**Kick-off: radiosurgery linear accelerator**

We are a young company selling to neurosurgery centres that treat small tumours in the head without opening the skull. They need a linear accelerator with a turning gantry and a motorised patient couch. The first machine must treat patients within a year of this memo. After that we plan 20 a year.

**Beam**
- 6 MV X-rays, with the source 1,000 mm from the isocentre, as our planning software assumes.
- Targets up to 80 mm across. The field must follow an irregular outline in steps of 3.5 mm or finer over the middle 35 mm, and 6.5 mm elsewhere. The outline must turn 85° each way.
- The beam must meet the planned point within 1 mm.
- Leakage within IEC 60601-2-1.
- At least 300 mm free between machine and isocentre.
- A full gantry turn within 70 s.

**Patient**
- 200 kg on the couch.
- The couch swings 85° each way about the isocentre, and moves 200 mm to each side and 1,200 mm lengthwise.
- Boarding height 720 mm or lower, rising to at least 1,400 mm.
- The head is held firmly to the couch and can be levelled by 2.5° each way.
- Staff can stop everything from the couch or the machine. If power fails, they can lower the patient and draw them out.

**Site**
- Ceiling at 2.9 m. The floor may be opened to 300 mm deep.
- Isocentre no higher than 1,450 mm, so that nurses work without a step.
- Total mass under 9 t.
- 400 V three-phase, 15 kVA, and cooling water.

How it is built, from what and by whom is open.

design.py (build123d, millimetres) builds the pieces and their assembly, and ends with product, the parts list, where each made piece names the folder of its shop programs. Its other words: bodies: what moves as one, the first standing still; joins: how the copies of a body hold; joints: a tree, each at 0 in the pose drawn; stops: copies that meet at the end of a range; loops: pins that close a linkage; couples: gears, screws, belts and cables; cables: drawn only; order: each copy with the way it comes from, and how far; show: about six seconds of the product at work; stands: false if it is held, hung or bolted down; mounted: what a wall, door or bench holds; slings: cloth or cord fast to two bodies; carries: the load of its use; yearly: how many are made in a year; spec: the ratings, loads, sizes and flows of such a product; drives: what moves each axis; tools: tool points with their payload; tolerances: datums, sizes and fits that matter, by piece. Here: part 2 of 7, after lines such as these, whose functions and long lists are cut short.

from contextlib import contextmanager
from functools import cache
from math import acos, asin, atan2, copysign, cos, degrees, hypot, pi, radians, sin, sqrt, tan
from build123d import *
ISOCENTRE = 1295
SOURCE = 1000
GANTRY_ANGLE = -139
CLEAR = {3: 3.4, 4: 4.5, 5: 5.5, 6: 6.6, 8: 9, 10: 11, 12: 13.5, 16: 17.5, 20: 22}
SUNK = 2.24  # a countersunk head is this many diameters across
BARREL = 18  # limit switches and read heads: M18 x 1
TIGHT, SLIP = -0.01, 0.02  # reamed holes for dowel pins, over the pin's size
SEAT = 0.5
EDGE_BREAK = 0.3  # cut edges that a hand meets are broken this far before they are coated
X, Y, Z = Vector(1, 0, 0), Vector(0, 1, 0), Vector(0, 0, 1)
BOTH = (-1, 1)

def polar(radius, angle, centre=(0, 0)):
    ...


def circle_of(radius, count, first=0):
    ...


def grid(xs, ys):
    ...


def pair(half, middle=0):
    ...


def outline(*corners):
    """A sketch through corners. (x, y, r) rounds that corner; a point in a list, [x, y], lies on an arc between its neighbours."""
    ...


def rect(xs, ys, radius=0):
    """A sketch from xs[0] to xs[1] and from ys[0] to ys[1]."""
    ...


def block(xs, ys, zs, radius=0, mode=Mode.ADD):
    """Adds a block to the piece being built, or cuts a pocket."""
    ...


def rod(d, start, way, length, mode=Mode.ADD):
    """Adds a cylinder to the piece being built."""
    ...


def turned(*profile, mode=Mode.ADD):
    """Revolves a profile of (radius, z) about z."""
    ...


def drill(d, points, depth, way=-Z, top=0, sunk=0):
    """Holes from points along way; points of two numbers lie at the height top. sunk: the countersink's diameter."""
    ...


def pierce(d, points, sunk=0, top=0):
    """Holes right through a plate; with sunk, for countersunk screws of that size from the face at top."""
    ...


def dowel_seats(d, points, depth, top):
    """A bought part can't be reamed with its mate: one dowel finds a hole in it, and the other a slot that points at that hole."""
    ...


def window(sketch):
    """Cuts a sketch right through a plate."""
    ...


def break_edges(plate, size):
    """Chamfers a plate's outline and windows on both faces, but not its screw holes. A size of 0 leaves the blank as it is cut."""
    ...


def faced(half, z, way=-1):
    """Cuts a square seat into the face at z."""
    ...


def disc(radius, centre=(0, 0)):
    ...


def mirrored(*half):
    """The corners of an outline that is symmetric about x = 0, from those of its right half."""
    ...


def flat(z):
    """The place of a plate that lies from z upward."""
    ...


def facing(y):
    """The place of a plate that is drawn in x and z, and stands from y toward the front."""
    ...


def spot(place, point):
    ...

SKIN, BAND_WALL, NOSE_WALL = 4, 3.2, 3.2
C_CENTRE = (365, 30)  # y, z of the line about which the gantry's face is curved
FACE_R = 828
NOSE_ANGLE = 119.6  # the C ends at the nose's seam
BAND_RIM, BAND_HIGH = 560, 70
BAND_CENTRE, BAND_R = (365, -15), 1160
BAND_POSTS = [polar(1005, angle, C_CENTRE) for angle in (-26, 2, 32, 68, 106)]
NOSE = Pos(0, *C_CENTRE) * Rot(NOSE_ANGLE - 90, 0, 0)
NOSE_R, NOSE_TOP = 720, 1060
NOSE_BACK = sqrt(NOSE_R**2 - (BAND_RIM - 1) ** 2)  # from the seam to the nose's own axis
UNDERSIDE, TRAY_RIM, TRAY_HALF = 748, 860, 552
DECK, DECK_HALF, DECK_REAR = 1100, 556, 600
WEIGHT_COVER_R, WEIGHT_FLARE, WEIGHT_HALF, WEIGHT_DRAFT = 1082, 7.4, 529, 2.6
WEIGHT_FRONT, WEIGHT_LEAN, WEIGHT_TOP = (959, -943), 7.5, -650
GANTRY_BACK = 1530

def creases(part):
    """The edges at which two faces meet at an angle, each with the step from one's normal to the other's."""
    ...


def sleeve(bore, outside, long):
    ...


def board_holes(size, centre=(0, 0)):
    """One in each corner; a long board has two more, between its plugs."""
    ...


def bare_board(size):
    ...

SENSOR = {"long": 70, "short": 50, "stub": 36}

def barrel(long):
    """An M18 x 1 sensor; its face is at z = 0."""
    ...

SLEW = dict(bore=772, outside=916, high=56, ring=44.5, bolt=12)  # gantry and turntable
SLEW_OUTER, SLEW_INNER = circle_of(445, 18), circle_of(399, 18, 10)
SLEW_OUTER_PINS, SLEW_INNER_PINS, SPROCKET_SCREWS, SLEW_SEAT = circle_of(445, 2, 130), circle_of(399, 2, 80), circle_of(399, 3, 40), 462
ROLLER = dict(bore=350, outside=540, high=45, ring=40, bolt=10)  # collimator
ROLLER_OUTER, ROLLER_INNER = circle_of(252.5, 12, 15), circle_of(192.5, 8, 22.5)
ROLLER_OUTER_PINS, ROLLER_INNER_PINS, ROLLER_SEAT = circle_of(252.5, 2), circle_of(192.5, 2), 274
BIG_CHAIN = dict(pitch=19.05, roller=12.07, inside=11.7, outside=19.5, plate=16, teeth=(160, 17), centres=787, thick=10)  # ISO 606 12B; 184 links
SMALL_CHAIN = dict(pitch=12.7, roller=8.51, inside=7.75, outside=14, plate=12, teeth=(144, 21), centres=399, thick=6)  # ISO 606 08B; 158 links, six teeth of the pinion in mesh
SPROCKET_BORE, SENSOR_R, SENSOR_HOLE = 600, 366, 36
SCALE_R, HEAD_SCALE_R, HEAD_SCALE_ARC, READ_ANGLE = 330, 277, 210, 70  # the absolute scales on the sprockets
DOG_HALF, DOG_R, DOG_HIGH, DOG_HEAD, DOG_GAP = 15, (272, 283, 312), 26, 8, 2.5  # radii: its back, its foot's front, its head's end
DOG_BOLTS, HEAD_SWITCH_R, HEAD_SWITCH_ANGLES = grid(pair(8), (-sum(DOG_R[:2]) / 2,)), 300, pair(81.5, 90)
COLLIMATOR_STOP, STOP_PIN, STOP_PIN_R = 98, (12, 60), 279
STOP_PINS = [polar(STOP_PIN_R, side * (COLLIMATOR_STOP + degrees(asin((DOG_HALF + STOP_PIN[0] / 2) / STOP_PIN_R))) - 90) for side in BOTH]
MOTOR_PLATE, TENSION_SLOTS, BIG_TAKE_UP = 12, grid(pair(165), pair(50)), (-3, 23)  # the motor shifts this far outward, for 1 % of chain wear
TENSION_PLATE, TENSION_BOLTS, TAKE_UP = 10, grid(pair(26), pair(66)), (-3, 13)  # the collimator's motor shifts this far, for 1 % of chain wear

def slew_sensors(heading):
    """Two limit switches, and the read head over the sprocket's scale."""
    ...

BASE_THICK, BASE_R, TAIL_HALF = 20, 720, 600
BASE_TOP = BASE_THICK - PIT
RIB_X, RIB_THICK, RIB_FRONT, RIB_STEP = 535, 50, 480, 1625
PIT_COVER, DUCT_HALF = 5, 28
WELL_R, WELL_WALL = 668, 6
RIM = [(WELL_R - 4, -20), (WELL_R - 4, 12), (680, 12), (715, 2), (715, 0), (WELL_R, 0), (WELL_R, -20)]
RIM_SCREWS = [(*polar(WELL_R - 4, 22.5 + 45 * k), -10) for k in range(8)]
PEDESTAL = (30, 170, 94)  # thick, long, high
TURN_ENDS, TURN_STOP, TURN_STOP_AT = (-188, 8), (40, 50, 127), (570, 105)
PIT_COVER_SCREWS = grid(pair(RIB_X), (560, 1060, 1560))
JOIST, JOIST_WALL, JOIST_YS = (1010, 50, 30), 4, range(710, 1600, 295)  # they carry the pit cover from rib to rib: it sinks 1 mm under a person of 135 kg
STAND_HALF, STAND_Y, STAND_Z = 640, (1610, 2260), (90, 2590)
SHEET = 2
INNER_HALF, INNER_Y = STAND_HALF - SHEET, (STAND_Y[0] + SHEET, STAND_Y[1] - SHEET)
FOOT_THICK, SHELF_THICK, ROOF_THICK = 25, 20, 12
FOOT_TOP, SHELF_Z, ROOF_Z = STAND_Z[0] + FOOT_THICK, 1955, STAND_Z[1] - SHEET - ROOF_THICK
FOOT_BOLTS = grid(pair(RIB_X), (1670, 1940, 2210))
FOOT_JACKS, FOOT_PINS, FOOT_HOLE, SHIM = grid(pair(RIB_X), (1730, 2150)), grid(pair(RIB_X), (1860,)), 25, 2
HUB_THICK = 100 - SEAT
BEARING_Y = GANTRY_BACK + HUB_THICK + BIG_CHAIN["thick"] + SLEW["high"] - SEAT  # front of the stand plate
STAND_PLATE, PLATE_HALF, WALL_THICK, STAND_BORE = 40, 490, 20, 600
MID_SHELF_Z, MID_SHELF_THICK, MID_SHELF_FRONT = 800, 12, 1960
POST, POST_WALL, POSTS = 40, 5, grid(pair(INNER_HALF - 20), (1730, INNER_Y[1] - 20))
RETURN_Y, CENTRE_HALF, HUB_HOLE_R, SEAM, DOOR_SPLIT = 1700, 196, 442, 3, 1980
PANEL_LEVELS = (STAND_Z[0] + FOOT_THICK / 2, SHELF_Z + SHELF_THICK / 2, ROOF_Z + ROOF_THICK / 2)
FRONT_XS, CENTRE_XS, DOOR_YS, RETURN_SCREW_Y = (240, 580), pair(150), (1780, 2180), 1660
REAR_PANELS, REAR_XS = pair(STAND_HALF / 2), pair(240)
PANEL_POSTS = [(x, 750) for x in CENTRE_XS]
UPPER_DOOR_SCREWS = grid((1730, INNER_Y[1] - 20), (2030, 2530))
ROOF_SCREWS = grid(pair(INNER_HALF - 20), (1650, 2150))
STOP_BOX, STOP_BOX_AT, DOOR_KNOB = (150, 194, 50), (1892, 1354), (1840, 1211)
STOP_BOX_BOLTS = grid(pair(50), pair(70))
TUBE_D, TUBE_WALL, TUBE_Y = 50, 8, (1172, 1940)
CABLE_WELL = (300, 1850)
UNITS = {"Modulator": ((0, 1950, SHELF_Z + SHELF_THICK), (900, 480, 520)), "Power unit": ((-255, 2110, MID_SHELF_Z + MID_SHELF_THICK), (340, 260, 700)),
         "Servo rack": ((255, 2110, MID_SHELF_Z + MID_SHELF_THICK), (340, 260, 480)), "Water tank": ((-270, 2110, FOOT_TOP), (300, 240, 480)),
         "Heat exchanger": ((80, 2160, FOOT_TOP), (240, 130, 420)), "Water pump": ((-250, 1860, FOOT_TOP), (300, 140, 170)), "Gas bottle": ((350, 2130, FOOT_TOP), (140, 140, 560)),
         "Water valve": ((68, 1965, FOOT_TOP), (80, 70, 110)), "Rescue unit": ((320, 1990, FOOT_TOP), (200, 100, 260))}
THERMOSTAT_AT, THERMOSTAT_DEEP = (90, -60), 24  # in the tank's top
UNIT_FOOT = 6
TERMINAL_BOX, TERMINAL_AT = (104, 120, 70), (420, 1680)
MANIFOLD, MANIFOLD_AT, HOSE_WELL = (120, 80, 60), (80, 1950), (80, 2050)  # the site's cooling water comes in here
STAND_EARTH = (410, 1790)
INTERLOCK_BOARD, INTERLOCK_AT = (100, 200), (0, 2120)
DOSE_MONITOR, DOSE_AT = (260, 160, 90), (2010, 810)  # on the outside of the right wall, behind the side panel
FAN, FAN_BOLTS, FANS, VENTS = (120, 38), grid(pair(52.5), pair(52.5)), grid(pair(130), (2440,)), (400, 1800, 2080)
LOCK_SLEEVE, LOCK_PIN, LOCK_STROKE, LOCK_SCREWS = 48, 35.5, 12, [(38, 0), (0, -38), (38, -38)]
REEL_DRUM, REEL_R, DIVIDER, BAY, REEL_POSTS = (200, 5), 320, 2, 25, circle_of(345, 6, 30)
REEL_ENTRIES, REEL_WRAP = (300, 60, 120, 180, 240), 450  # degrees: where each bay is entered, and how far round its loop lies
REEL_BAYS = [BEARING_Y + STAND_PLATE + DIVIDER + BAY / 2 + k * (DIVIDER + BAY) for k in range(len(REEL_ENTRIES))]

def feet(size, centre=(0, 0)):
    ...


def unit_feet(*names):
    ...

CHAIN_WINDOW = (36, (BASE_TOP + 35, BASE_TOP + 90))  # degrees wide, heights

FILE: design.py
def make_well_wall():
    """One half; the chain passes through its window."""
    with BuildPart() as wall:
        revolve(Plane.XZ * rect((WELL_R, WELL_R + WELL_WALL), (BASE_TOP, 0)), Axis.Z, 180)
        revolve(Rot(0, 0, 90 - CHAIN_WINDOW[0] / 2) * (Plane.XZ * rect(pair(20, WELL_R), CHAIN_WINDOW[1])), Axis.Z, CHAIN_WINDOW[0], mode=Mode.SUBTRACT)
        for x, y, z in RIM_SCREWS[:4]:
            drill(5, [(x, y, z)], 20, Vector(x, y).normalized())
    return wall.part


def make_floor_rim():
    with BuildPart() as rim:
        turned(*RIM)
        for x, y, z in RIM_SCREWS:
            drill(CLEAR[5], [(x, y, z)], 10, Vector(x, y).normalized(), sunk=5 * SUNK)
    return rim.part


def make_pedestal():
    with BuildPart() as pedestal:
        block(pair(PEDESTAL[0] / 2), pair(PEDESTAL[1] / 2), (0, PEDESTAL[2]))
        drill(12, [(0, y) for x, y in TENSION_SLOTS if x > 0], 30, top=PEDESTAL[2])
    return pedestal.part


def make_turntable_stop():
    """Its buffer is screwed into the face at y = 0."""
    wide, long, high = TURN_STOP
    with BuildPart() as stop:
        block(pair(wide / 2), (0, long), (0, high))
        drill(8, [(0, 0, TURN_STOP_AT[1])], 14, Y)
    return stop.part


def make_pit_cover(edge=EDGE_BREAK):
    with BuildPart() as cover:
        extrude(rect(pair(TAIL_HALF), (RIB_FRONT, RIB_STEP - 2)), PIT_COVER)
        pierce(2 * (WELL_R + WELL_WALL + 8), [(0, 0)])
        break_edges(cover, edge)
        pierce(CLEAR[6], PIT_COVER_SCREWS, 6, PIT_COVER)
    return cover.part


def make_joist():
    long, wide, high = JOIST
    with BuildPart() as joist:
        extrude(Plane.YZ * rect(pair(wide / 2), (0, high), 2 * JOIST_WALL), long / 2, both=True)
        extrude(Plane.YZ * rect(pair(wide / 2 - JOIST_WALL), (JOIST_WALL, high - JOIST_WALL), JOIST_WALL), long / 2, both=True, mode=Mode.SUBTRACT)
    return joist.part


# ---------------------------------------------------------------- stand
def storey(thick, door_screws):
    """A plate that fills the stand's plan, tapped in its edges for the panels."""
    extrude(rect(pair(INNER_HALF), INNER_Y, 6), thick)
    z = thick / 2
    drill(5, [(x, INNER_Y[0], z) for x in (*CENTRE_XS, *FRONT_XS, *[-x for x in FRONT_XS])], 14, Y)
    drill(5, [(middle + x, INNER_Y[1], z) for middle, x in grid(REAR_PANELS, REAR_XS)], 14, -Y)
    for side in BOTH:
        drill(5, [(side * INNER_HALF, y, z) for y in (RETURN_SCREW_Y, *DOOR_YS * door_screws)], 14, -side * X)


def make_stand_foot(edge=EDGE_BREAK):
    with BuildPart() as foot:
        storey(FOOT_THICK, True)
        pierce(FOOT_HOLE, FOOT_BOLTS)
        pierce(16, FOOT_JACKS)
        pierce(12 + SLIP, FOOT_PINS)
        pierce(140, [CABLE_WELL])
        pierce(8, unit_feet("Water tank", "Heat exchanger", "Water pump", "Gas bottle", "Water valve", "Rescue unit"))
        pierce(60, [HOSE_WELL])
        pierce(6, feet(TERMINAL_BOX, TERMINAL_AT) + feet(MANIFOLD, MANIFOLD_AT) + [STAND_EARTH])
        break_edges(foot, edge)
    return foot.part


def make_top_shelf():
    with BuildPart() as shelf:
        storey(SHELF_THICK, True)
        window(rect(pair(400), (1790, 2200), 40))
        pierce(8, unit_feet("Modulator"))
    return shelf.part


def make_roof_frame():
    with BuildPart() as frame:
        storey(ROOF_THICK, False)
        window(rect(pair(INNER_HALF - 55), (INNER_Y[0] + 55, INNER_Y[1] - 55), 30))
        pierce(5, ROOF_SCREWS)
    return frame.part


def make_stand_plate(seat=True):
    """Drawn in x and z about the gantry's axis; the bearing sits on its top face."""
    drive = -BIG_CHAIN["centres"]
    with BuildPart() as plate:
        extrude(rect(pair(PLATE_HALF), (FOOT_TOP - ISOCENTRE, SHELF_Z - ISOCENTRE)), STAND_PLATE)
        pierce(STAND_BORE, [(0, 0)])
        window(rect(pair(95), (-ISOCENTRE, drive + 95), 20))  # for the gearmotor
        pierce(12, SLEW_OUTER + [(x, drive + y) for x, y in TENSION_SLOTS])
        pierce(BARREL, slew_sensors(180))
        pierce(CLEAR[8], [(x, z - ISOCENTRE) for x, z in PANEL_POSTS])
        pierce(10 + TIGHT, SLEW_OUTER_PINS)
        pierce(LOCK_SLEEVE + 0.5, [(SENSOR_R, 0)])
        drill(8, [(SENSOR_R + x, y) for x, y in LOCK_SCREWS], 20, Z)
        drill(6, REEL_POSTS, 16, Z)
        if seat:
            faced(SLEW_SEAT, STAND_PLATE)
    return plate.part


def make_stand_wall(edge=EDGE_BREAK):
    with BuildPart() as wall:
        extrude(rect((BEARING_Y + STAND_PLATE, INNER_Y[1]), (FOOT_TOP, SHELF_Z)), WALL_THICK)
        for zs in ((200, 720), (900, 1200), (1390, 1870)):
            window(rect((1850, 2170), zs, 50))
        pierce(6, feet(DOSE_MONITOR, DOSE_AT))
        break_edges(wall, edge)
    return wall.part


def make_middle_shelf():
    with BuildPart() as shelf:
        extrude(rect(pair(PLATE_HALF - WALL_THICK), (MID_SHELF_FRONT, INNER_Y[1] - 8)), MID_SHELF_THICK)
        pierce(8, unit_feet("Power unit", "Servo rack"))
        pierce(3, board_holes(INTERLOCK_BOARD, INTERLOCK_AT))
    return shelf.part


def make_corner_post():
    long = ROOF_Z - SHELF_Z - SHELF_THICK
    with BuildPart() as post:
        block(pair(POST / 2), pair(POST / 2), (0, long), 2 * POST_WALL)
        block(pair(POST / 2 - POST_WALL), pair(POST / 2 - POST_WALL), (0, long), POST_WALL, Mode.SUBTRACT)
        drill(5, [(POST / 2, 0, z - SHELF_Z - SHELF_THICK) for y, z in UPPER_DOOR_SCREWS[:2]], POST_WALL + 2, -X)
    return post.part


def make_panel_post():
    with BuildPart() as post:
        rod(20, (0, 0, 0), Z, BEARING_Y - INNER_Y[0])
        drill(5, [(0, 0)], 14, top=BEARING_Y - INNER_Y[0])
        drill(8, [(0, 0)], 18, Z)
    return post.part


def make_tube_bar():
    with BuildPart() as bar:
        extrude(rect(pair(PLATE_HALF - WALL_THICK), pair(45)), 15)
        pierce(30, [(0, 0)])
    return bar.part


def make_display_tube():
    """It carries the display through the gantry's bore, so that the display stands still."""
    with BuildPart() as tube:
        add(sleeve(TUBE_D - 2 * TUBE_WALL, TUBE_D, TUBE_Y[1] - TUBE_Y[0]))
        drill(4, DISPLAY_BOLTS, 16, top=TUBE_Y[1] - TUBE_Y[0])
    return tube.part


def make_loop_divider():
    """Half a ring, with an ear for each post."""
    posts = REEL_POSTS[:3]
    with BuildPart() as divider:
        with BuildSketch():
            Circle(REEL_R)
            for post in posts:
                with Locations(Rot(0, 0, degrees(atan2(post[1], post[0]))) * Pos(hypot(*post) - 20, 0)):
                    SlotCenterToCenter(40, 26)
            Circle(REEL_DRUM[0] / 2 + 3, mode=Mode.SUBTRACT)
            add(rect(pair(2 * REEL_R), (-2 * REEL_R, 0.5)), mode=Mode.SUBTRACT)
        extrude(amount=DIVIDER)
        pierce(CLEAR[6], posts)
    return divider.part


REEL_POST_TAP, REEL_POST_STUD = (6, [(0, 0)], 14, -Z, BAY), 12


def make_reel_post():
    with BuildPart() as post:
        with BuildSketch():
            RegularPolygon(5, 6, major_radius=False)
        extrude(amount=BAY)
        rod(6, (0, 0, 0), -Z, REEL_POST_STUD)
        drill(*REEL_POST_TAP)
    return post.part


LOCK_FLANGE, LOCK_TAIL = 10, 60


def make_gantry_lock():
    """It holds the gantry upright while shields, weights or chain are off. Its flange lies under z = 0."""
    with BuildPart() as case:
        block((-26, 50), (-50, 26), (-LOCK_FLANGE, 0), 12)
        rod(LOCK_SLEEVE, (0, 0, -LOCK_TAIL), Z, LOCK_TAIL + STAND_PLATE + 8)
        pierce(LOCK_PIN + 0.05, [(0, 0)])
        pierce(CLEAR[8], LOCK_SCREWS)
    return case.part


def make_gantry_lock_pin():
    tip, knob = STAND_PLATE - SEAT + SLEW["high"] - 2, -LOCK_TAIL - LOCK_STROKE
    with BuildPart() as pin:
        turned((0, knob - 20), (22, knob - 20, 5), (22, knob), (LOCK_PIN / 2, knob), (LOCK_PIN / 2, tip - 2), (LOCK_PIN / 2 - 1, tip), (0, tip))
    return pin.part


def front_panel(side):
    """Folded once; drawn in x and y, and standing from z = 90."""
    xs, radius = (side * (CENTRE_HALF + SEAM), side * STAND_HALF), SHEET
    with BuildPart() as panel:
        extrude(flat(STAND_Z[0]) * outline((xs[0], STAND_Y[0]), (xs[1], STAND_Y[0], radius + SHEET), (xs[1], RETURN_Y), (side * INNER_HALF, RETURN_Y),
                                           (side * INNER_HALF, INNER_Y[0], radius), (xs[0], INNER_Y[0])), STAND_Z[1] - SHEET - STAND_Z[0])
        drill(2 * HUB_HOLE_R, [(0, STAND_Y[0], ISOCENTRE)], SHEET, Y)
        chamfer([edge for edge, _ in creases(panel) if edge.length > 1.5 * SHEET], EDGE_BREAK)
        drill(CLEAR[5], [(side * x, STAND_Y[0], z) for x, z in grid(FRONT_XS, PANEL_LEVELS)], SHEET, Y)
        drill(CLEAR[5], [(xs[1], RETURN_SCREW_Y, z) for z in PANEL_LEVELS], SHEET, -side * X)
    return panel.part


def make_left_front_panel():
    return front_panel(-1)


def make_right_front_panel():
    return front_panel(1)


def centre_panel(end, screws, edge):
    with BuildPart() as panel:
        extrude(rect(pair(CENTRE_HALF), sorted((end, ISOCENTRE))), SHEET)
        pierce(2 * HUB_HOLE_R, [(0, ISOCENTRE)])
        break_edges(panel, edge)
        pierce(CLEAR[5], screws)
    return panel.part


LOWER_CENTRE_SCREWS, UPPER_CENTRE_SCREWS = grid(CENTRE_XS, PANEL_LEVELS[:1]) + PANEL_POSTS, grid(CENTRE_XS, PANEL_LEVELS[1:])


def make_lower_centre_panel(edge=EDGE_BREAK):
    return centre_panel(STAND_Z[0], LOWER_CENTRE_SCREWS, edge)


def make_upper_centre_panel(edge=EDGE_BREAK):
    return centre_panel(STAND_Z[1] - SHEET, UPPER_CENTRE_SCREWS, edge)


def make_side_panel(edge=EDGE_BREAK):
    with BuildPart() as panel:
        extrude(rect((RETURN_Y + SEAM, STAND_Y[1]), (STAND_Z[0], DOOR_SPLIT)), SHEET)
        break_edges(panel, edge)
        pierce(CLEAR[5], grid(DOOR_YS, PANEL_LEVELS[:2]) + [(STOP_BOX_AT[0] + y, STOP_BOX_AT[1] + z) for y, z in STOP_BOX_BOLTS])
        pierce(CLEAR[6], [DOOR_KNOB])
        pierce(14, [STOP_BOX_AT])
    return panel.part


def make_upper_side_panel(edge=EDGE_BREAK):
    with BuildPart() as panel:
        extrude(rect((RETURN_Y + SEAM, STAND_Y[1]), (DOOR_SPLIT + SEAM, STAND_Z[1] - SHEET)), SHEET)
        break_edges(panel, edge)
        pierce(CLEAR[5], UPPER_DOOR_SCREWS)
    return panel.part


def make_rear_panel(edge=EDGE_BREAK):
    """One of two, so that one person can lift it off. Its fans draw air in under the modulator's modules and blow it out level with the top one."""
    with BuildPart() as panel:
        extrude(rect(pair(STAND_HALF / 2 - SHEET), (STAND_Z[0], STAND_Z[1] - SHEET)), SHEET)
        pierce(CLEAR[5], grid(REAR_XS, PANEL_LEVELS))
        pierce(CLEAR[4], [(x + dx, z + dz) for x, z in FANS for dx, dz in FAN_BOLTS])
        with BuildSketch():  # vents
            with Locations([(0, z) for z in VENTS]), GridLocations(260, 24, 2, 6):
                SlotOverall(220, 8)
            with Locations(FANS), GridLocations(1, 11, 1, 9):
                SlotOverall(92, 8)
        extrude(amount=SHEET, mode=Mode.SUBTRACT)
        break_edges(panel, edge)
    return panel.part


def make_fan():
    side, deep = FAN
    with BuildPart() as fan:
        block(pair(side / 2), pair(side / 2), (0, deep), 6)
        pierce(side - 5, [(0, 0)])
        rod(50, (0, 0, 0), Z, deep - 2)  # its motor; the blades aren't drawn
        block(pair(side / 2), pair(3), (0, 4))
        block(pair(3), pair(side / 2), (0, 4))
        pierce(CLEAR[4], FAN_BOLTS)
    return fan.part


def make_roof(edge=EDGE_BREAK):
    with BuildPart() as roof:
        extrude(rect(pair(STAND_HALF), STAND_Y, 4), SHEET)
        break_edges(roof, edge)
        pierce(CLEAR[5], ROOF_SCREWS)
    return roof.part


STOP_BOX_TAPS = (5, STOP_BOX_BOLTS, 12, Z, 0)
KNOB_TAP = (6, [(0, 0)], 14, Z, 0)


def make_stop_box():
    with BuildPart() as box:
        block(pair(STOP_BOX[0] / 2), pair(STOP_BOX[1] / 2), (0, STOP_BOX[2]), 8)
        turned((0, STOP_BOX[2]), (12, STOP_BOX[2]), (12, STOP_BOX[2] + 10), (20, STOP_BOX[2] + 10), (20, STOP_BOX[2] + 16), (10, STOP_BOX[2] + 22), (0, STOP_BOX[2] + 22))
        rod(28, (0, -68, STOP_BOX[2]), Z, 8)  # its pilot lamp
        drill(*STOP_BOX_TAPS)
    return box.part


def make_panel_knob():
    with BuildPart() as knob:
        turned((0, 0), (10, 0), (8, 14), (18, 20), (18, 28, 4), (0, 28))
        drill(*KNOB_TAP)
    return knob.part


def footed(size, bolt=8):
    """A unit's foot plate."""
    block(pair(size[0] / 2 + 24), pair(size[1] / 2), (0, UNIT_FOOT))
    pierce(CLEAR[bolt], feet(size))


def cabinet(size, modules):
    """A rack with plug-in modules and their handles toward the back."""
    wide, deep, high = size
    with BuildPart() as rack:
        footed(size)
        block(pair(wide / 2), (-deep / 2, deep / 2 - 16), (0, high), 4)
        pitch = (high - 20) / modules
        for z in (20 + k * pitch for k in range(modules)):
            block(pair(wide / 2 - 10), (0, deep / 2 - 12), (z, z + pitch - 8))
            for x in pair(wide / 2 - 30):
                block(pair(4, x), (0, deep / 2), pair(pitch / 4, z + pitch / 2))
    return rack.part


def make_modulator():
    return cabinet(UNITS["Modulator"][1], 3)


def make_power_unit():
    return cabinet(UNITS["Power unit"][1], 4)


def make_servo_rack():
    return cabinet(UNITS["Servo rack"][1], 6)


def make_rescue_unit():
    """With the mains or the contactors off, its battery lowers the couch and frees the top."""
    return cabinet(UNITS["Rescue unit"][1], 2)


def make_water_tank():
    wide, deep, high = size = UNITS["Water tank"][1]
    with BuildPart() as tank:
        footed(size)
        block(pair(wide / 2), pair(deep / 2), (0, high), 30)
        rod(70, (0, 0, high), Z, 25)
        drill(BARREL, [THERMOSTAT_AT], THERMOSTAT_DEEP + 2, top=high)
    return tank.part


def make_water_thermostat():
    return barrel(SENSOR["short"])


def make_water_valve():
    """It meters the site's water through the heat exchanger, so that the tube's water stays at 40 C."""
    wide, deep, high = size = UNITS["Water valve"][1]
    with BuildPart() as valve:
        footed(size)
        block(pair(wide / 2 - 12), pair(deep / 2), (0, high - 10), 8)
        rod(44, (0, 0, 0), Z, high)  # its bellows
    return valve.part


def make_heat_exchanger():
    wide, deep, high = size = UNITS["Heat exchanger"][1]
    with BuildPart() as pack:
        footed(size)
        block(pair(wide / 2 - 8), pair(deep / 2 - 15), (0, high - 10), 20)
        for y in pair(deep / 2 - 10):
            block(pair(wide / 2), pair(5, y), (0, high))
    return pack.part


def make_water_pump():
    wide, deep, high = size = UNITS["Water pump"][1]
    with BuildPart() as pump:
        footed(size)
        block((-100, 40), pair(45), (0, 40))
        rod(120, (-wide / 2, 0, 85), X, 210)
        rod(60, (0, 0, 85), X, wide / 2)
        rod(deep, (80, 0, 85), X, 50)
        rod(30, (105, 0, 85), Z, high - 85)
    return pump.part


def make_gas_bottle():
    wide, deep, high = size = UNITS["Gas bottle"][1]
    with BuildPart() as bottle:
        footed(size)
        turned((0, 0), (wide / 2 - 2, 0), (wide / 2 - 2, high - 90, 50), (15, high - 90), (15, high - 40), (28, high - 40), (28, high), (0, high))
    return bottle.part


def make_terminal_box():
    with BuildPart() as box:
        footed(TERMINAL_BOX, 6)
        block(pair(TERMINAL_BOX[0] / 2), pair(TERMINAL_BOX[1] / 2), (0, TERMINAL_BOX[2]), 6)
    return box.part


def make_dose_monitor():
    """Two channels side by side, each with its own supply, counter and relay."""
    wide, deep, high = DOSE_MONITOR
    with BuildPart() as monitor:
        footed(DOSE_MONITOR, 6)
        block(pair(wide / 2), pair(deep / 2), (0, high - 3), 4)
        for x in pair(wide / 4):
            block(pair(wide / 4 - 4, x), pair(deep / 2 - 6), (0, high))
    return monitor.part


def make_water_manifold():
    wide, deep, high = MANIFOLD
    with BuildPart() as manifold:
        footed(MANIFOLD, 6)
        block(pair(wide / 2), pair(deep / 2), (0, high), 6)
        for x in pair(wide / 4):
            rod(26.4, (x, 0, high), Z, 18)  # G3/4
    return manifold.part


def make_interlock_board():
    return bare_board(INTERLOCK_BOARD)


# The display on the gantry's axis; z runs from its back toward the room.
DISPLAY_R, DISPLAY_DEEP, DISPLAY_BACK, DISPLAY_WINDOW, WINDOW_R = 137, 36, 8, 3, 130
DISPLAY_BOLTS, WINDOW_SCREWS = circle_of((TUBE_D - TUBE_WALL) / 2, 3, 90), circle_of(121, 4, 45)
DISPLAY_BOARD = (140, 110)


def make_display_case():
    seat_z = DISPLAY_DEEP - DISPLAY_WINDOW
    with BuildPart() as case:
        turned((12, 0), (DISPLAY_R, 0), (DISPLAY_R, DISPLAY_DEEP - 2), (DISPLAY_R - 2, DISPLAY_DEEP), (WINDOW_R + 0.5, DISPLAY_DEEP), (WINDOW_R + 0.5, seat_z),
               (112, seat_z), (112, DISPLAY_BACK), (12, DISPLAY_BACK))
        pierce(CLEAR[4], DISPLAY_BOLTS)
        pierce(3, board_holes(DISPLAY_BOARD))
        drill(3, WINDOW_SCREWS, 12, top=seat_z)
    return case.part


def make_display_window():
    with BuildPart() as pane:
        extrude(disc(WINDOW_R), DISPLAY_WINDOW)
        pierce(3.8, WINDOW_SCREWS)  # room for the acrylic to grow
    return pane.part


def make_display_board():
    return bare_board(DISPLAY_BOARD)


# ---------------------------------------------------------------- gantry frame and counterweight
BACK_THICK, BACK_R, BACK_TOP, GANTRY_BORE = 50, 1138, 620, 640
BACK_FRONT = GANTRY_BACK - BACK_THICK
FRAME_HALF, SIDE_THICK = 545, 25
INSIDE_HALF, SIDE_MIDDLE = FRAME_HALF - SIDE_THICK, FRAME_HALF - SIDE_THICK / 2
SIDE_Z = (WEIGHT_TOP + 5, DECK - SKIN)
SIDE_R, SIDE_SOLE = FACE_R + 2 * SKIN, UNDERSIDE + 2 * SKIN
HEAD_PLATE_Z, HEAD_PLATE_THICK, HEAD_PLATE_FRONT = 775, 30, -300
HEAD_TOP = HEAD_PLATE_Z + HEAD_PLATE_THICK
FACE_RIB = (30, 20)  # deep, wide
FACE_RIBS = {"Upper face": (6, 30, 54), "Lower face": (-10, -37)}
RIB_R = FACE_R + SKIN + FACE_RIB[0] / 2
BAND_POST = (40, BAND_RIM + BAND_HIGH - BAND_WALL - FRAME_HALF)
# Each band hangs by four studs in keyholes, and one screw under the top cover keeps it from sliding out.
BAND_LOCK = BAND_POSTS[3]
BAND_STUDS, STUD_NECK, STUD_HEAD, KEYHOLE = [p for p in BAND_POSTS if p != BAND_LOCK], 24, (38, 6), (26, 42, 30)  # keyhole: slot, eye, travel
DRUM_BAR = (345, 115, 10)
NOSE_RIB_Z, NOSE_RIB_THICK, NOSE_RIB_SCREWS = 1125, 12, grid(pair(SIDE_MIDDLE), (22, 58))
HOOD_SCREWS = grid(pair(SIDE_MIDDLE), (60, 540))
TRAY_POSTS = grid(pair(490), (60, 440, 700))
TOP_COVER_SCREWS, TOP_COVER_BACK_SCREWS = grid(pair(SIDE_MIDDLE), (680, 1400)), grid(pair(400), (BACK_TOP - 30,))
BACK_EDGE, TOP_COVER_FOOT = 40, BACK_TOP - 60
FLANK_SCREWS = [(860, 1060), (1440, 1040), (1440, 560), (1440, -560)]
COVER_BLOCKS, COVER_BLOCK_THICK, COVER_BLOCK_X = (-720, -930), 20, 528
WEIGHT_THICK, WEIGHTS, WEIGHT_R, WEIGHT_BROW = 100, 4, 1065, -490
WEIGHT_RODS = grid((-420, 0, 420), (-570, -900))
TRIM, TRIM_AT = (260, 260, 40), grid(pair(210), (-850,))
TRIM_BOLTS = [(x, 0) for x in pair(80)]

SHIELD_R, LOWER_SHIELD, TARGET_SHIELD, SPLIT_SHIELD, FEED_SHIELD, UPPER_SHIELD, SHIELD_CAP = (260, 200), 80 - 2 * SEAT, 100, 40, 50, 100, 30
SHIELD_RODS, SHIELD_PINS, SHIELD_BORE = circle_of(160, 4, 45), circle_of(200, 2), 128
SPLIT_SEAM, SHIELD_EAR = (50, 2), (80, 280)  # the seam: off centre, wide; the ear over the waveguide: half its width, reach
GUN_SHIELD, GUN_SHIELD_FOOT, GUN_SHIELD_BOLTS = (72, 86, 25), (36, 62, 8), grid(pair(24), pair(52))  # bore, outside, roof; half sizes, thick
SHIELD_SEAT = HEAD_TOP - SEAT
PRIMARY_SEAT = SHIELD_SEAT + 2 * LOWER_SHIELD
PRIMARY_D, PRIMARY_FLANGE, PRIMARY_FOOT, PRIMARY_BOLTS, PRIMARY_PINS = 160, 220, 870, circle_of(97, 4, 45), circle_of(97, 2)
PRIMARY_RIM, PRIMARY_CONE = 2, (3, 11)  # the rim centres the target plate; the cone's radii pass the corners of the largest field
TARGET_D, TARGET_THICK, TARGET_BOLTS, TARGET_WEB, BUTTON_THICK = 150, 20, circle_of(63, 4, 45), 4, 1
CELL, CELLS, CELL_D, CELL_WALL, BUNCHER = 50, 4, 100, 6, 34  # four cells of half a wave at 2998 MHz, and a short one at the gun
CAVITY_D, END_D, BUNCHER_D = 68.9, 71.1, 66.8  # bores at which each cell rings at 2998 MHz in the pi mode, with 2 % coupling
BEAM_HOLE, NOSE_CONE, CELL_SPIGOT = 10, (14, 8, 8), (44, 3)  # nose cone: radius at its root and tip, height; spigot: radius, height
COUPLING_HOLE, COUPLING_HOLES = 18, circle_of(24, 6)
IRIS, IRIS_FACE = 23, 36  # a flat leaves 1.5 of wall at the iris: it couples by 1.7, and the tube takes over 90 % of the power
TUNER, TUNER_ANGLES, TUNER_WALL = 9, (235, 305), 4.5
GUN_Z, GUN_CONE, GUN_PLUG = SOURCE + CELLS * CELL + BUNCHER, ((26, 10), (20, 44)), (68, 72, 60, 90)  # plug: across, top, height and length of its outlet
GUIDE, GUIDE_WALL = (76, 38), 2  # WR284, 72 x 34 inside
IRIS_Z, FEED_Z = SOURCE + 2.5 * CELL, SOURCE + CELL / 2  # the guide leaves the middle cell, out of the target's sight, and steps down to the circulator
GUIDE_LEG, GUIDE_BEND = 310, 40
PICK_UPS = [(x, GUIDE_LEG + GUIDE[1] / 2 + 20, (IRIS_Z + FEED_Z) / 2) for x in pair(18)]  # sockets of the directional coupler: forward and reflected wave
GUIDE_FLANGE = (114, 76, 8)
GUIDE_BOLTS = grid(pair(47), pair(28))
CIRCULATOR_Y, MAGNETRON_Y = (490, 730), (730, 980)
FILTER_BOLTS, CHAMBER_POSTS, CHAMBER_POST = circle_of(26, 2), circle_of(62, 3, 90), 30
HEAD_UNITS = {"Circulator": ((0, 610, HEAD_TOP), (170, 160, 150)), "Magnetron": ((0, 880, HEAD_TOP), (260, 180, 150)),
              "Pulse transformer": ((0, 1250, HEAD_TOP), (380, 300, 260))}
COOLING_TUBE, COOLING_WALL, CHANNEL, CHANNEL_PLUG = 10, 1, 10, 10
COOLING_LEGS, COOLING_Z = [polar((CELL_D + COOLING_TUBE) / 2 + 0.05, angle) for angle in (-15, 195)], (SOURCE - 8, SOURCE + 302)
CHANNEL_Y, CHANNEL_Z = COOLING_LEGS[0][1], 8  # the water crosses the target plate this near the target
PLUG_X = 60
ELBOW_Z, ELBOW_BARB = COOLING_Z[1] + 5, 38
JUNCTION_AT, GANTRY_EARTH = (-385, 330), (-445, 440)
FREQUENCY_CONTROL, FREQUENCY_AT = (100, 130, 60), (385, 330)
TUNER_DRIVE, TUNER_BOLTS, TUNER_HIGH, TUNER_SHAFT = (40, 96, 6), grid(pair(21), pair(21)), 105, (6, 14)  # across, long, flange; the shaft has a flat
HEAD_SENSORS = [polar(HEAD_SWITCH_R, angle) for angle in HEAD_SWITCH_ANGLES] + [polar(HEAD_SCALE_R + 3, READ_ANGLE)]  # the last is the read head
HEAD_SENSOR_Z = [HEAD_PLATE_Z + SEAT - ROLLER["high"] + gap for gap in (DOG_HIGH + DOG_GAP, DOG_HIGH + DOG_GAP, 2)]
CABLE_PORTS, HEAD_DUCT = grid(pair(330), (1330,)), 120


def make_back_plate(edge=EDGE_BREAK):
    """Drawn in x and z; its top face looks toward the room."""
    foot = -sqrt(BACK_R**2 - FRAME_HALF**2)
    with BuildPart() as plate:
        extrude(outline(*mirrored([0, -BACK_R], (FRAME_HALF - 24, foot - 12), (FRAME_HALF, foot + 12), (FRAME_HALF, BACK_TOP))), BACK_THICK)
        pierce(GANTRY_BORE, [(0, 0)])
        pierce(CLEAR[12], SLEW_INNER)
        pierce(20, WEIGHT_RODS)
        pierce(CLEAR[6], grid(pair(COVER_BLOCK_X), COVER_BLOCKS))
        drill(6, TOP_COVER_BACK_SCREWS, 16, Z)
        break_edges(plate, edge)
    return plate.part


def make_hub_ring(seat=True):
    """z = 0 lies on the sprocket. That face and the holes are finished once the frame is welded."""
    spare = 0 if seat else SEAT
    with BuildPart() as hub:
        add(flat(-spare) * sleeve(740, 860, HUB_THICK + spare))
        pierce(CLEAR[12], SLEW_INNER)
        drill(12 + SLIP, SLEW_INNER_PINS, 34, Z)
    return hub.part


def make_drum_bar():
    """It spans the gantry's bore and carries the cable drum."""
    with BuildPart() as bar:
        extrude(rect(pair(DRUM_BAR[0]), pair(DRUM_BAR[1]), 10), DRUM_BAR[2])
        pierce(REEL_DRUM[0] - 2 * REEL_DRUM[1], [(0, 0)])
    return bar.part


REEL_END = REEL_BAYS[-1] + BAY
DRUM_BUSH = (21, BAY - 1.1, 9)  # nylon, in each hole of the drum
DRUM_HOLES = [(Vector(polar(1, entry - REEL_WRAP + GANTRY_ANGLE)), REEL_END - y) for y, entry in zip(REEL_BAYS, REEL_ENTRIES)]


def make_cable_drum():
    """z runs from its rear end toward the room. Each loop is clamped where it enters its hole."""
    with BuildPart() as drum:
        add(sleeve(REEL_DRUM[0] - 2 * REEL_DRUM[1], REEL_DRUM[0], REEL_END - GANTRY_BACK - DRUM_BAR[2]))
        for out, z in DRUM_HOLES:
            drill(BAY - 1, [out * REEL_DRUM[0] / 2 + z * Z], 2 * REEL_DRUM[1], -out)
    return drum.part


def make_drum_bush():
    return sleeve(*DRUM_BUSH)

def make_side_plate():
    """Drawn in y and z. Its front edge follows the face, and its top corner is cut for the nose's rib."""
    on_nose = lambda y, z: spot(NOSE, (0, y, z))[1:]
    throat = degrees(asin((SIDE_SOLE - C_CENTRE[1]) / SIDE_R))
    brow = (SIDE_Z[1] - on_nose(0, NOSE_RIB_Z)[1]) / sin(radians(NOSE_ANGLE - 90))
    with BuildPart() as plate:
        extrude(outline((BACK_FRONT, SIDE_Z[0]), (BACK_FRONT, BACK_TOP + 3), (GANTRY_BACK, BACK_TOP + 3), (GANTRY_BACK, SIDE_Z[1], BACK_EDGE), on_nose(brow, NOSE_RIB_Z), on_nose(0, NOSE_RIB_Z),
                        on_nose(0, 975), (-20, TRAY_RIM + 10), (-20, SIDE_SOLE), polar(SIDE_R, throat, C_CENTRE), list(polar(SIDE_R, 0, C_CENTRE)),
                        polar(SIDE_R, -42, C_CENTRE), (1045, SIDE_Z[0])), SIDE_THICK)
        pierce(CLEAR[6], [polar(RIB_R, angle, C_CENTRE) for angles in FACE_RIBS.values() for angle in angles])
        pierce(CLEAR[8], [BAND_LOCK])
        with BuildSketch():
            with Locations([(y, z - KEYHOLE[2] / 2) for y, z in BAND_STUDS]):
                SlotCenterToCenter(KEYHOLE[2], KEYHOLE[0], rotation=90)
            with Locations([(y, z - KEYHOLE[2]) for y, z in BAND_STUDS]):
                Circle(KEYHOLE[1] / 2)
        extrude(amount=SIDE_THICK, mode=Mode.SUBTRACT)
        pierce(6, FLANK_SCREWS)
        middle = SIDE_THICK / 2
        drill(6, [(y, SIDE_Z[1], middle) for x, y in HOOD_SCREWS + TOP_COVER_SCREWS if x > 0], 18, -Y)
        drill(8, [(*on_nose(y, NOSE_RIB_Z), middle) for x, y in NOSE_RIB_SCREWS if x > 0], 22, -Vector(polar(1, NOSE_ANGLE)))
    return plate.part


def make_head_plate(seat=True):
    """The collimator's bearing hangs under it; the shielding and the microwave units stand on it.
    Once the frame is welded, the holes round the beam are set out from the hub ring's axis, so that the two axes meet."""
    drive = (0, SMALL_CHAIN["centres"])
    with BuildPart() as plate:
        extrude(outline(*mirrored([0, HEAD_PLATE_FRONT], (INSIDE_HALF, -20), (INSIDE_HALF, BACK_FRONT))), HEAD_PLATE_THICK)
        pierce(PRIMARY_D + 4, [(0, 0)])
        pierce(56, [(0, drive[1] + sum(TAKE_UP) / 2)])
        window(Rot(0, 0, HEAD_DUCT) * rect((0, 360), pair(20), 19))  # the collimator's cables lie here
        pierce(110, CABLE_PORTS)
        for side in BOTH:
            window(rect(sorted((side * 250, side * 440)), (500, 1150), 50))
        pierce(10, ROLLER_OUTER)
        pierce(16, SHIELD_RODS)
        pierce(8, [(x, drive[1] + y) for x, y in TENSION_BOLTS])
        pierce(8 + TIGHT, ROLLER_OUTER_PINS)
        pierce(10 + SLIP, SHIELD_PINS)
        pierce(STOP_PIN[0] + TIGHT, STOP_PINS)
        pierce(BARREL, HEAD_SENSORS)
        pierce(CLEAR[6], TRAY_POSTS)
        pierce(6, feet(TERMINAL_BOX, JUNCTION_AT) + feet(FREQUENCY_CONTROL, FREQUENCY_AT) + [GANTRY_EARTH])
        pierce(8, [p for at, size in HEAD_UNITS.values() for p in feet(size, at)])
        if seat:
            faced(ROLLER_SEAT, 0, 1)
            faced(ROLLER_SEAT, HEAD_PLATE_THICK)
    return plate.part


def make_bulkhead():
    """It ties the head plate to the back plate."""
    with BuildPart() as plate:
        extrude(rect(pair(INSIDE_HALF), (BACK_TOP, HEAD_TOP)), HEAD_PLATE_THICK)
    return plate.part


def make_counterweight():
    half = INSIDE_HALF - 10
    with BuildPart() as weight:
        extrude(outline(*mirrored([0, -WEIGHT_R], (half - 10, -sqrt(WEIGHT_R**2 - (half - 10) ** 2)), (half - 10, WEIGHT_TOP), (half, WEIGHT_TOP + 20), (half, WEIGHT_BROW))), WEIGHT_THICK)
        pierce(CLEAR[20], WEIGHT_RODS)
        drill(12, [(at[0] + x, at[1]) for at in TRIM_AT for x, _ in TRIM_BOLTS], 32, top=WEIGHT_THICK)
    return weight.part


def make_trim_weight():
    """It is moved along its rows of holes to balance the gantry."""
    with BuildPart() as weight:
        extrude(rect(pair(TRIM[0] / 2), pair(TRIM[1] / 2), 20), TRIM[2])
        pierce(CLEAR[12], grid([x for x, _ in TRIM_BOLTS], (-60, -30, 0, 30, 60)))
    return weight.part


def shield(radius, bore, thick):
    add(sleeve(bore, 2 * radius, thick))
    pierce(CLEAR[16], SHIELD_RODS)


def make_lower_shield():
    with BuildPart() as ring:
        shield(SHIELD_R[0], PRIMARY_D + 4, LOWER_SHIELD)
        drill(8, PRIMARY_BOLTS, 24, top=LOWER_SHIELD)
        drill(8 + TIGHT, PRIMARY_PINS, 16, top=LOWER_SHIELD)
        pierce(10 + TIGHT, SHIELD_PINS)  # its own dowels are pressed in below, and those of the next ring slip in above
        drill(10 + SLIP, SHIELD_PINS, 18, top=LOWER_SHIELD)
    return ring.part


def make_target_shield():
    """It closes all round the target."""
    with BuildPart() as ring:
        shield(SHIELD_R[0], PRIMARY_FLANGE + 8, TARGET_SHIELD)
    return ring.part


def make_split_shield():
    """One of two halves that slide in under the waveguide. Their seams point past the target."""
    (offset, gap), reach = SPLIT_SEAM, SHIELD_R[0] + 5
    with BuildPart() as half:
        shield(SHIELD_R[0], SHIELD_BORE + 36, SPLIT_SHIELD)
        window(outline((offset - gap / 2, reach), (offset - gap / 2, 0), (-offset - gap / 2, 0), (-offset - gap / 2, -reach), (reach, -reach), (reach, reach)))
    return half.part


def make_feed_shield():
    """The waveguide lies in its slot."""
    with BuildPart() as ring:
        shield(SHIELD_R[1], SHIELD_BORE, FEED_SHIELD)
        window(rect(pair(GUIDE[0] / 2 + 3), (0, SHIELD_R[1] + 5)))
    return ring.part


def make_upper_shield():
    """Its ear stops what passes the feed shield's slot."""
    with BuildPart() as ring:
        shield(SHIELD_R[1], SHIELD_BORE, UPPER_SHIELD)
        block(pair(SHIELD_EAR[0]), (SHIELD_R[1] - 50, SHIELD_EAR[1]), (0, UPPER_SHIELD), 20)
    return ring.part


def make_shield_cap():
    with BuildPart() as cap:
        shield(SHIELD_R[1], GUN_SHIELD[0], SHIELD_CAP)
        pierce(14, COOLING_LEGS)
        drill(6, GUN_SHIELD_BOLTS, 18, top=SHIELD_CAP)
    return cap.part


SHIELD_TOP = PRIMARY_SEAT + TARGET_SHIELD + SPLIT_SHIELD + FEED_SHIELD + UPPER_SHIELD + SHIELD_CAP


def make_gun_shield():
    """It closes the cap's bore over the gun; the plug's outlet leaves under its porch."""
    (bore, outside, roof), (wide, long, thick) = GUN_SHIELD, GUN_SHIELD_FOOT
    room = GUN_Z + GUN_PLUG[1] + 2 - SHIELD_TOP
    with BuildPart() as cup_:
        block(pair(wide), pair(long), (0, thick), 6)
        rod(outside, (0, 0, 0), Z, room + roof)
        block(pair(17), (0, long), (0, room + roof))
        drill(bore, [(0, 0)], room, Z)
        block(pair(11), (0, long), (0, room - 2), mode=Mode.SUBTRACT)
        pierce(CLEAR[6], GUN_SHIELD_BOLTS)
    return cup_.part


PRIMARY_TOP = SOURCE - TARGET_THICK - PRIMARY_FOOT
PRIMARY_TAPS = [(6, TARGET_BOLTS, 18, -Z, PRIMARY_TOP), (4, FILTER_BOLTS, 12, Z, 0), (5, CHAMBER_POSTS, 16, Z, 0)]


def make_primary_collimator():
    """z = 0 is its foot."""
    flange, rim, recess = PRIMARY_SEAT - PRIMARY_FOOT, PRIMARY_TOP + PRIMARY_RIM, TARGET_D / 2 + 0.02
    with BuildPart() as primary:
        turned((PRIMARY_CONE[1], 0), (PRIMARY_D / 2 - 1, 0), (PRIMARY_D / 2, 1), (PRIMARY_D / 2, flange), (PRIMARY_FLANGE / 2, flange), (PRIMARY_FLANGE / 2, rim),
               (recess + 0.5, rim), (recess, rim - 0.5), (recess, PRIMARY_TOP), (PRIMARY_CONE[0], PRIMARY_TOP))
        pierce(CLEAR[8], PRIMARY_BOLTS)
        dowel_seats(8, PRIMARY_PINS, rim - flange, rim)
        for taps in PRIMARY_TAPS:
            drill(*taps)
    return primary.part


def cell_top(outside, z, nose=True):
    """The profile of a cell's upper end, from its rim inward: the spigot for the next cell, that cell's floor at z, and its nose cone."""
    (spigot, step), (root, tip, high) = CELL_SPIGOT, NOSE_CONE
    floor = [(outside / 2, z - step), (spigot, z - step), (spigot, z - 0.5), (spigot - 0.5, z)]
    return floor + ([(root, z), (tip, z + high - 1), (tip - 1, z + high), (BEAM_HOLE / 2, z + high)] if nose else [(BEAM_HOLE / 2, z)])


def skirt():
    """The profile of a cell's lower end, outward; it goes over the spigot below."""
    spigot, step = CELL_SPIGOT
    return [(spigot + 0.04, 0), (spigot + 0.04, 0.5 - step), (spigot + 0.54, -step), (CELL_D / 2, -step)]


def make_target_plate():
    """It closes the tube. The target lies at the foot of its nose cone, and the water crosses it close by."""
    floor, flange = TARGET_THICK - BUTTON_THICK, TARGET_THICK - CELL_SPIGOT[1]
    with BuildPart() as target:
        turned((0, floor - TARGET_WEB), (4, floor - TARGET_WEB), (4, 0), (TARGET_D / 2, 0), *cell_top(TARGET_D, TARGET_THICK), (BEAM_HOLE / 2, floor), (0, floor))
        pierce(CLEAR[6], TARGET_BOLTS)
        drill(CHANNEL + 0.05, [(TARGET_D / 2, CHANNEL_Y, CHANNEL_Z)], TARGET_D, -X)
        drill(COOLING_TUBE + 0.05, COOLING_LEGS, SOURCE - CELL_SPIGOT[1] - COOLING_Z[0], top=flange)  # the sockets open into the channel
    return target.part


def make_target_button():
    with BuildPart() as button:
        rod(BEAM_HOLE - 0.05, (0, 0, 0), Z, BUTTON_THICK)
    return button.part


def make_channel_plug():
    with BuildPart() as plug:
        rod(CHANNEL, (0, 0, 0), Z, CHANNEL_PLUG)
    return plug.part


def cavity(bore, long=CELL, last=False):
    """A cup that stands on the floor of the cell below. 
    Each cell is measured and skimmed before brazing, and tuned afterwards by denting the thin floors of two blind holes."""
    roof = long - CELL_WALL
    turned((BEAM_HOLE / 2, roof), (bore / 2, roof), (bore / 2, 0), *skirt(), *cell_top(CELL_D, long, not last))
    if not last:
        pierce(COUPLING_HOLE, COUPLING_HOLES)
    for angle in TUNER_ANGLES:
        drill(TUNER, [(*polar(CELL_D / 2, angle), roof / 2)], (CELL_D - bore) / 2 - TUNER_WALL, -Vector(polar(1, angle)))


def make_cavity():
    with BuildPart() as cell:
        cavity(CAVITY_D)
    return cell.part


def make_end_cavity():
    with BuildPart() as cell:
        cavity(END_D)
    return cell.part


def make_feed_cavity():
    """The waveguide's mouth covers its flat."""
    with BuildPart() as cell:
        cavity(CAVITY_D)
        block(pair(CELL_D / 2), (IRIS_FACE, CELL_D / 2), pair(GUIDE[1] / 2 - GUIDE_WALL, CELL / 2), mode=Mode.SUBTRACT)
        drill(IRIS, [(0, IRIS_FACE, CELL / 2)], 6, -Y)
    return cell.part


def make_bunching_cavity():
    """Short, for the slow electrons from the gun."""
    with BuildPart() as cell:
        cavity(BUNCHER_D, BUNCHER, last=True)
    return cell.part


def make_cooling_tube():
    """One of two, brazed along the cells; the water runs down one, through the target plate, and up the other."""
    return sleeve(COOLING_TUBE - 2 * COOLING_WALL, COOLING_TUBE, COOLING_Z[1] - COOLING_Z[0])


def make_hose_elbow():
    """z = 0 is the axis of its barb."""
    end = COOLING_Z[1] - ELBOW_Z
    with BuildPart() as elbow:
        with BuildSketch(flat(end - 14)):
            RegularPolygon(9.5, 6, major_radius=False)
        extrude(amount=12)
        block(pair(7), pair(7), (end - 3, 7), 2)
        rod(10, (0, 0, 0), Y, ELBOW_BARB)
        drill(COOLING_TUBE, [(0, 0, end - 14)], 14, Z)
        drill(7, [(0, 0, end)], 3 - end, Z)
        drill(7, [(0, ELBOW_BARB, 0)], ELBOW_BARB, -Y)
    return elbow.part


def make_electron_gun():
    (root, flange), (tip, top) = GUN_CONE
    with BuildPart() as gun:
        turned((0, 0), *skirt(), (CELL_D / 2, flange), (root, flange), (tip, top), (8, top), (8, top + 10), (0, top + 10))
    return gun.part


def make_gun_plug():
    """Silicone rubber in an earthed screen. It is potted onto the gun's ceramic, so that no air lies between the terminal and earth."""
    (root, flange), (tip, top), (across, high, outlet, long) = *GUN_CONE, GUN_PLUG
    with BuildPart() as plug:
        turned((root + 0.05, flange), (across / 2, flange), (across / 2, high, 8), (0, high), (0, top + 10), (8.05, top + 10), (8.05, top + 0.05), (tip + 0.05, top + 0.05))
        rod(18, (0, 12, outlet), Y, long - 12)
    return plug.part


def guide_flange(y, way):
    """A WR284 flange with its face at y; returns the seats of its bolts."""
    block(pair(GUIDE_FLANGE[0] / 2), (y, y + way * GUIDE_FLANGE[2]), pair(GUIDE_FLANGE[1] / 2))
    return [(x, y, z) for x, z in GUIDE_BOLTS]


def make_waveguide():
    """With its window, a saddle for the feed cavity, two bends, a directional coupler, and a corrugated length that takes up the flanges' offset."""
    rise, end = IRIS_Z - FEED_Z, CIRCULATOR_Y[0]

    def duct(wall, start):
        half = GUIDE[1] / 2 - wall
        extrude(Plane.YZ * outline((start, rise - half), (GUIDE_LEG - half, rise - half, GUIDE_BEND - half), (GUIDE_LEG - half, -half, GUIDE_BEND + half), (end, -half), (end, half),
                                   (GUIDE_LEG + half, half, GUIDE_BEND - half), (GUIDE_LEG + half, rise + half, GUIDE_BEND + half), (start, rise + half)),
                GUIDE[0] / 2 - wall, both=True, mode=Mode.SUBTRACT if wall else Mode.ADD)

    with BuildPart() as guide:
        duct(0, 30)
        block(pair(GUIDE[0] / 2), (30, 62), pair(GUIDE[1] / 2 + 2, rise))
        for y in range(GUIDE_LEG + GUIDE_BEND + 5, end - 40, 15):
            block(pair(GUIDE[0] / 2 + 4), (y, y + 7), pair(GUIDE[1] / 2 + 4))
        for x, y, z in PICK_UPS:
            rod(16, (x, y, z - FEED_Z), -Y, y - GUIDE_LEG)
        drill(CLEAR[6], guide_flange(end, -1), GUIDE_FLANGE[2], -Y)
        duct(GUIDE_WALL, 0)
        pierce(CELL_D + 0.1, [(0, 0)])
    return guide.part


FEED_HIGH = FEED_Z - HEAD_TOP
CIRCULATOR_TAPS = [(6, [(x, y - HEAD_UNITS["Circulator"][0][1], FEED_HIGH + z) for x, z in GUIDE_BOLTS], 16, way) for y, way in zip(CIRCULATOR_Y, (Y, -Y))]
LOAD_BOLTS = [(60, y, FEED_HIGH + z) for y, z in GUIDE_BOLTS]
CIRCULATOR_TAPS += [(6, LOAD_BOLTS, 16, -X)]


def make_circulator():
    size, half = HEAD_UNITS["Circulator"][1], (CIRCULATOR_Y[1] - CIRCULATOR_Y[0]) / 2
    with BuildPart() as circulator:
        footed(size)
        block(pair(40), pair(60), (0, FEED_HIGH))
        block(pair(60), pair(half), pair(GUIDE_FLANGE[1] / 2, FEED_HIGH))
        rod(110, (0, 0, FEED_HIGH - 62), Z, 124)  # magnets
        for taps in CIRCULATOR_TAPS:
            drill(*taps)
    return circulator.part


def make_water_load():
    with BuildPart() as load:
        drill(CLEAR[6], guide_flange(0, 1), GUIDE_FLANGE[2], Y)
        block(pair(GUIDE[0] / 2), (0, 150), pair(GUIDE[1] / 2))
        rod(64, (0, 130, 0), Y, 110)
    return load.part


TUNER_TAPS = (4, [(-HEAD_UNITS["Magnetron"][1][0] / 2, y, TUNER_HIGH + z) for y, z in TUNER_BOLTS], 12, X)


def make_magnetron():
    """Anode block with cathode stem and tuner, between the poles of its magnet. The tuner's spindle ends in a socket in the magnet's yoke."""
    at, size = HEAD_UNITS["Magnetron"]
    port = MAGNETRON_Y[0] - at[1]
    with BuildPart() as magnetron:
        footed(size)
        extrude(facing(60) * outline(*mirrored((130, 0), (130, FEED_HIGH + 55), (50, FEED_HIGH + 55), (50, FEED_HIGH - 45), (85, FEED_HIGH - 45), (85, 60))), 120, dir=-Y)
        rod(120, (-50, 0, FEED_HIGH), X, 100)
        rod(50, (0, 0, FEED_HIGH), Y, MAGNETRON_Y[1] - at[1])
        rod(36, (0, 0, FEED_HIGH), -Z, 130)
        rod(12, (0, 0, TUNER_HIGH), -X, size[0] / 2)
        drill(TUNER_SHAFT[0] + 0.04, [(-size[0] / 2, 0, TUNER_HIGH)], TUNER_SHAFT[1] + 1, X)
        drill(*TUNER_TAPS)
        block(pair(GUIDE[0] / 2), (port, 0), pair(GUIDE[1] / 2, FEED_HIGH))
        block(pair(GUIDE_FLANGE[0] / 2), (port, port + GUIDE_FLANGE[2]), pair(GUIDE_FLANGE[1] / 2, FEED_HIGH))
        drill(CLEAR[6], [(x, port, FEED_HIGH + z) for x, z in GUIDE_BOLTS], GUIDE_FLANGE[2], Y)
    return magnetron.part


def make_tuner_drive():
    """Its flange lies on z = 0."""
    across, long, flange = TUNER_DRIVE
    with BuildPart() as motor:
        block(pair(27), pair(27), (0, flange), 5)
        rod(across, (0, 0, 0), Z, long)
        rod(TUNER_SHAFT[0], (0, 0, 0), -Z, TUNER_SHAFT[1])
        pierce(CLEAR[4], TUNER_BOLTS)
    return motor.part


def make_frequency_control():
    """It compares the phases of the forward and the reflected wave, and runs the tuner so that the magnetron follows the tube."""
    wide, deep, high = FREQUENCY_CONTROL
    with BuildPart() as box:
        footed(FREQUENCY_CONTROL, 6)
        block(pair(wide / 2), pair(deep / 2), (0, high), 4)
    return box.part


def make_pulse_transformer():
    wide, deep, high = size = HEAD_UNITS["Pulse transformer"][1]
    with BuildPart() as tank:
        footed(size)
        block(pair(wide / 2), pair(deep / 2), (0, high), 20)
        rod(56, (0, 0, FEED_HIGH), -Y, deep / 2 + 50)
    return tank.part


def make_flattening_filter():
    with BuildPart() as cone:
        turned((0, 0), (33, 0), (33, 4), (11, 4), (1, 12), (0, 12))
        pierce(CLEAR[4], FILTER_BOLTS)
    return cone.part


def make_chamber_post():
    return sleeve(CLEAR[5], 12, CHAMBER_POST)


CHAMBER_THICK = 20


def make_dose_chamber():
    with BuildPart() as chamber:
        turned((0, 3), (30, 3), (30, 0), (72, 0), (72, CHAMBER_THICK), (30, CHAMBER_THICK), (30, CHAMBER_THICK - 3), (0, CHAMBER_THICK - 3))
        pierce(CLEAR[5], CHAMBER_POSTS)
    return chamber.part


# ---------------------------------------------------------------- what carries the gantry's covers
def make_tray_post():
    with BuildPart() as post:
        rod(40, (0, 0, 0), Z, HEAD_PLATE_Z - UNDERSIDE - SKIN)
        pierce(6, [(0, 0)])
    return post.part


def make_face_rib():
    with BuildPart() as rib:
        block(pair(INSIDE_HALF), pair(FACE_RIB[0] / 2), pair(FACE_RIB[1] / 2))
        for side in BOTH:
            drill(6, [(side * INSIDE_HALF, 0, 0)], 20, -side * X)
    return rib.part


def make_band_post():
    with BuildPart() as post:
        rod(BAND_POST[0], (0, 0, 0), Z, BAND_POST[1])
        drill(8, [(0, 0)], 24, Z)
    return post.part


def make_band_stud():
    """z = 0 is the shoulder that lies on the side plate."""
    neck = -SIDE_THICK - 0.5
    with BuildPart() as stud:
        turned((0, neck - STUD_HEAD[1]), (STUD_HEAD[0] / 2 - 1, neck - STUD_HEAD[1]), (STUD_HEAD[0] / 2, neck + 1 - STUD_HEAD[1]), (STUD_HEAD[0] / 2, neck), (STUD_NECK / 2, neck),
               (STUD_NECK / 2, 0), (BAND_POST[0] / 2, 0), (BAND_POST[0] / 2, BAND_POST[1]), (0, BAND_POST[1]))
    return stud.part


def make_nose_rib():
    radius = NOSE_R - NOSE_WALL
    corner = NOSE_BACK - sqrt(radius**2 - FRAME_HALF**2)
    with BuildPart() as rib:
        extrude(outline(*mirrored([0, NOSE_BACK - radius], (FRAME_HALF, corner), (FRAME_HALF, 76), (FRAME_HALF - 70, 76))[:4], [0, NOSE_BACK - radius + 70],
                        (70 - FRAME_HALF, 76), (-FRAME_HALF, 76), (-FRAME_HALF, corner)), NOSE_RIB_THICK)
        pierce(CLEAR[8], NOSE_RIB_SCREWS)
    return rib.part


def make_cover_block():
    """Bonded to the drafted side of the counterweight's cover."""
    side = lambda y: WEIGHT_HALF + (y - WEIGHT_FRONT[0]) * tan(radians(WEIGHT_DRAFT)) - SKIN / cos(radians(WEIGHT_DRAFT))
    front, inner = BACK_FRONT - 120, COVER_BLOCK_X - 14
    with BuildPart() as cleat:
        extrude(outline((inner, front), (side(front), front), (side(BACK_FRONT), BACK_FRONT), (inner, BACK_FRONT)), COVER_BLOCK_THICK)
        drill(6, [(COVER_BLOCK_X, BACK_FRONT, COVER_BLOCK_THICK / 2)], 22, -Y)
    return cleat.part


def make_flank():
    """The white side behind the band."""
    hidden = BAND_R - 70
    first, last = degrees(acos((DECK_REAR + 160 - BAND_CENTRE[0]) / hidden)), degrees(asin((SIDE_Z[0] - BAND_CENTRE[1]) / hidden))
    rear = GANTRY_BACK + SKIN
    with BuildPart() as flank:
        extrude(outline((DECK_REAR + 2, DECK), (DECK_REAR + 2, 1050), polar(hidden, first, BAND_CENTRE), list(polar(hidden, (first + 28) / 2, BAND_CENTRE)), polar(hidden, 28, BAND_CENTRE),
                        (1400, 400), (1400, -500), polar(hidden, last, BAND_CENTRE), (rear, SIDE_Z[0]), (rear, DECK, BACK_EDGE + SKIN)), SKIN)
        pierce(CLEAR[6], FLANK_SCREWS)
    return flank.part


def make_top_cover():
    """Bent hot over the gantry's back edge."""
    rear, low = GANTRY_BACK + SKIN, TOP_COVER_FOOT
    with BuildPart() as cover:
        extrude(Plane.YZ * outline((DECK_REAR + 2, DECK), (rear, DECK, BACK_EDGE + SKIN), (rear, low), (GANTRY_BACK, low), (GANTRY_BACK, SIDE_Z[1], BACK_EDGE), (DECK_REAR + 2, SIDE_Z[1])), FRAME_HALF, both=True)
        drill(CLEAR[6], TOP_COVER_SCREWS, SKIN, top=DECK)
        drill(CLEAR[6], [(x, rear, z) for x, z in TOP_COVER_BACK_SCREWS], SKIN, -Y)
    return cover.part


# ---------------------------------------------------------------- collimator
RING_Z = HEAD_PLATE_Z + SEAT - ROLLER["high"]
TOP_PLATE_THICK, TOP_PLATE_R = 20, 250
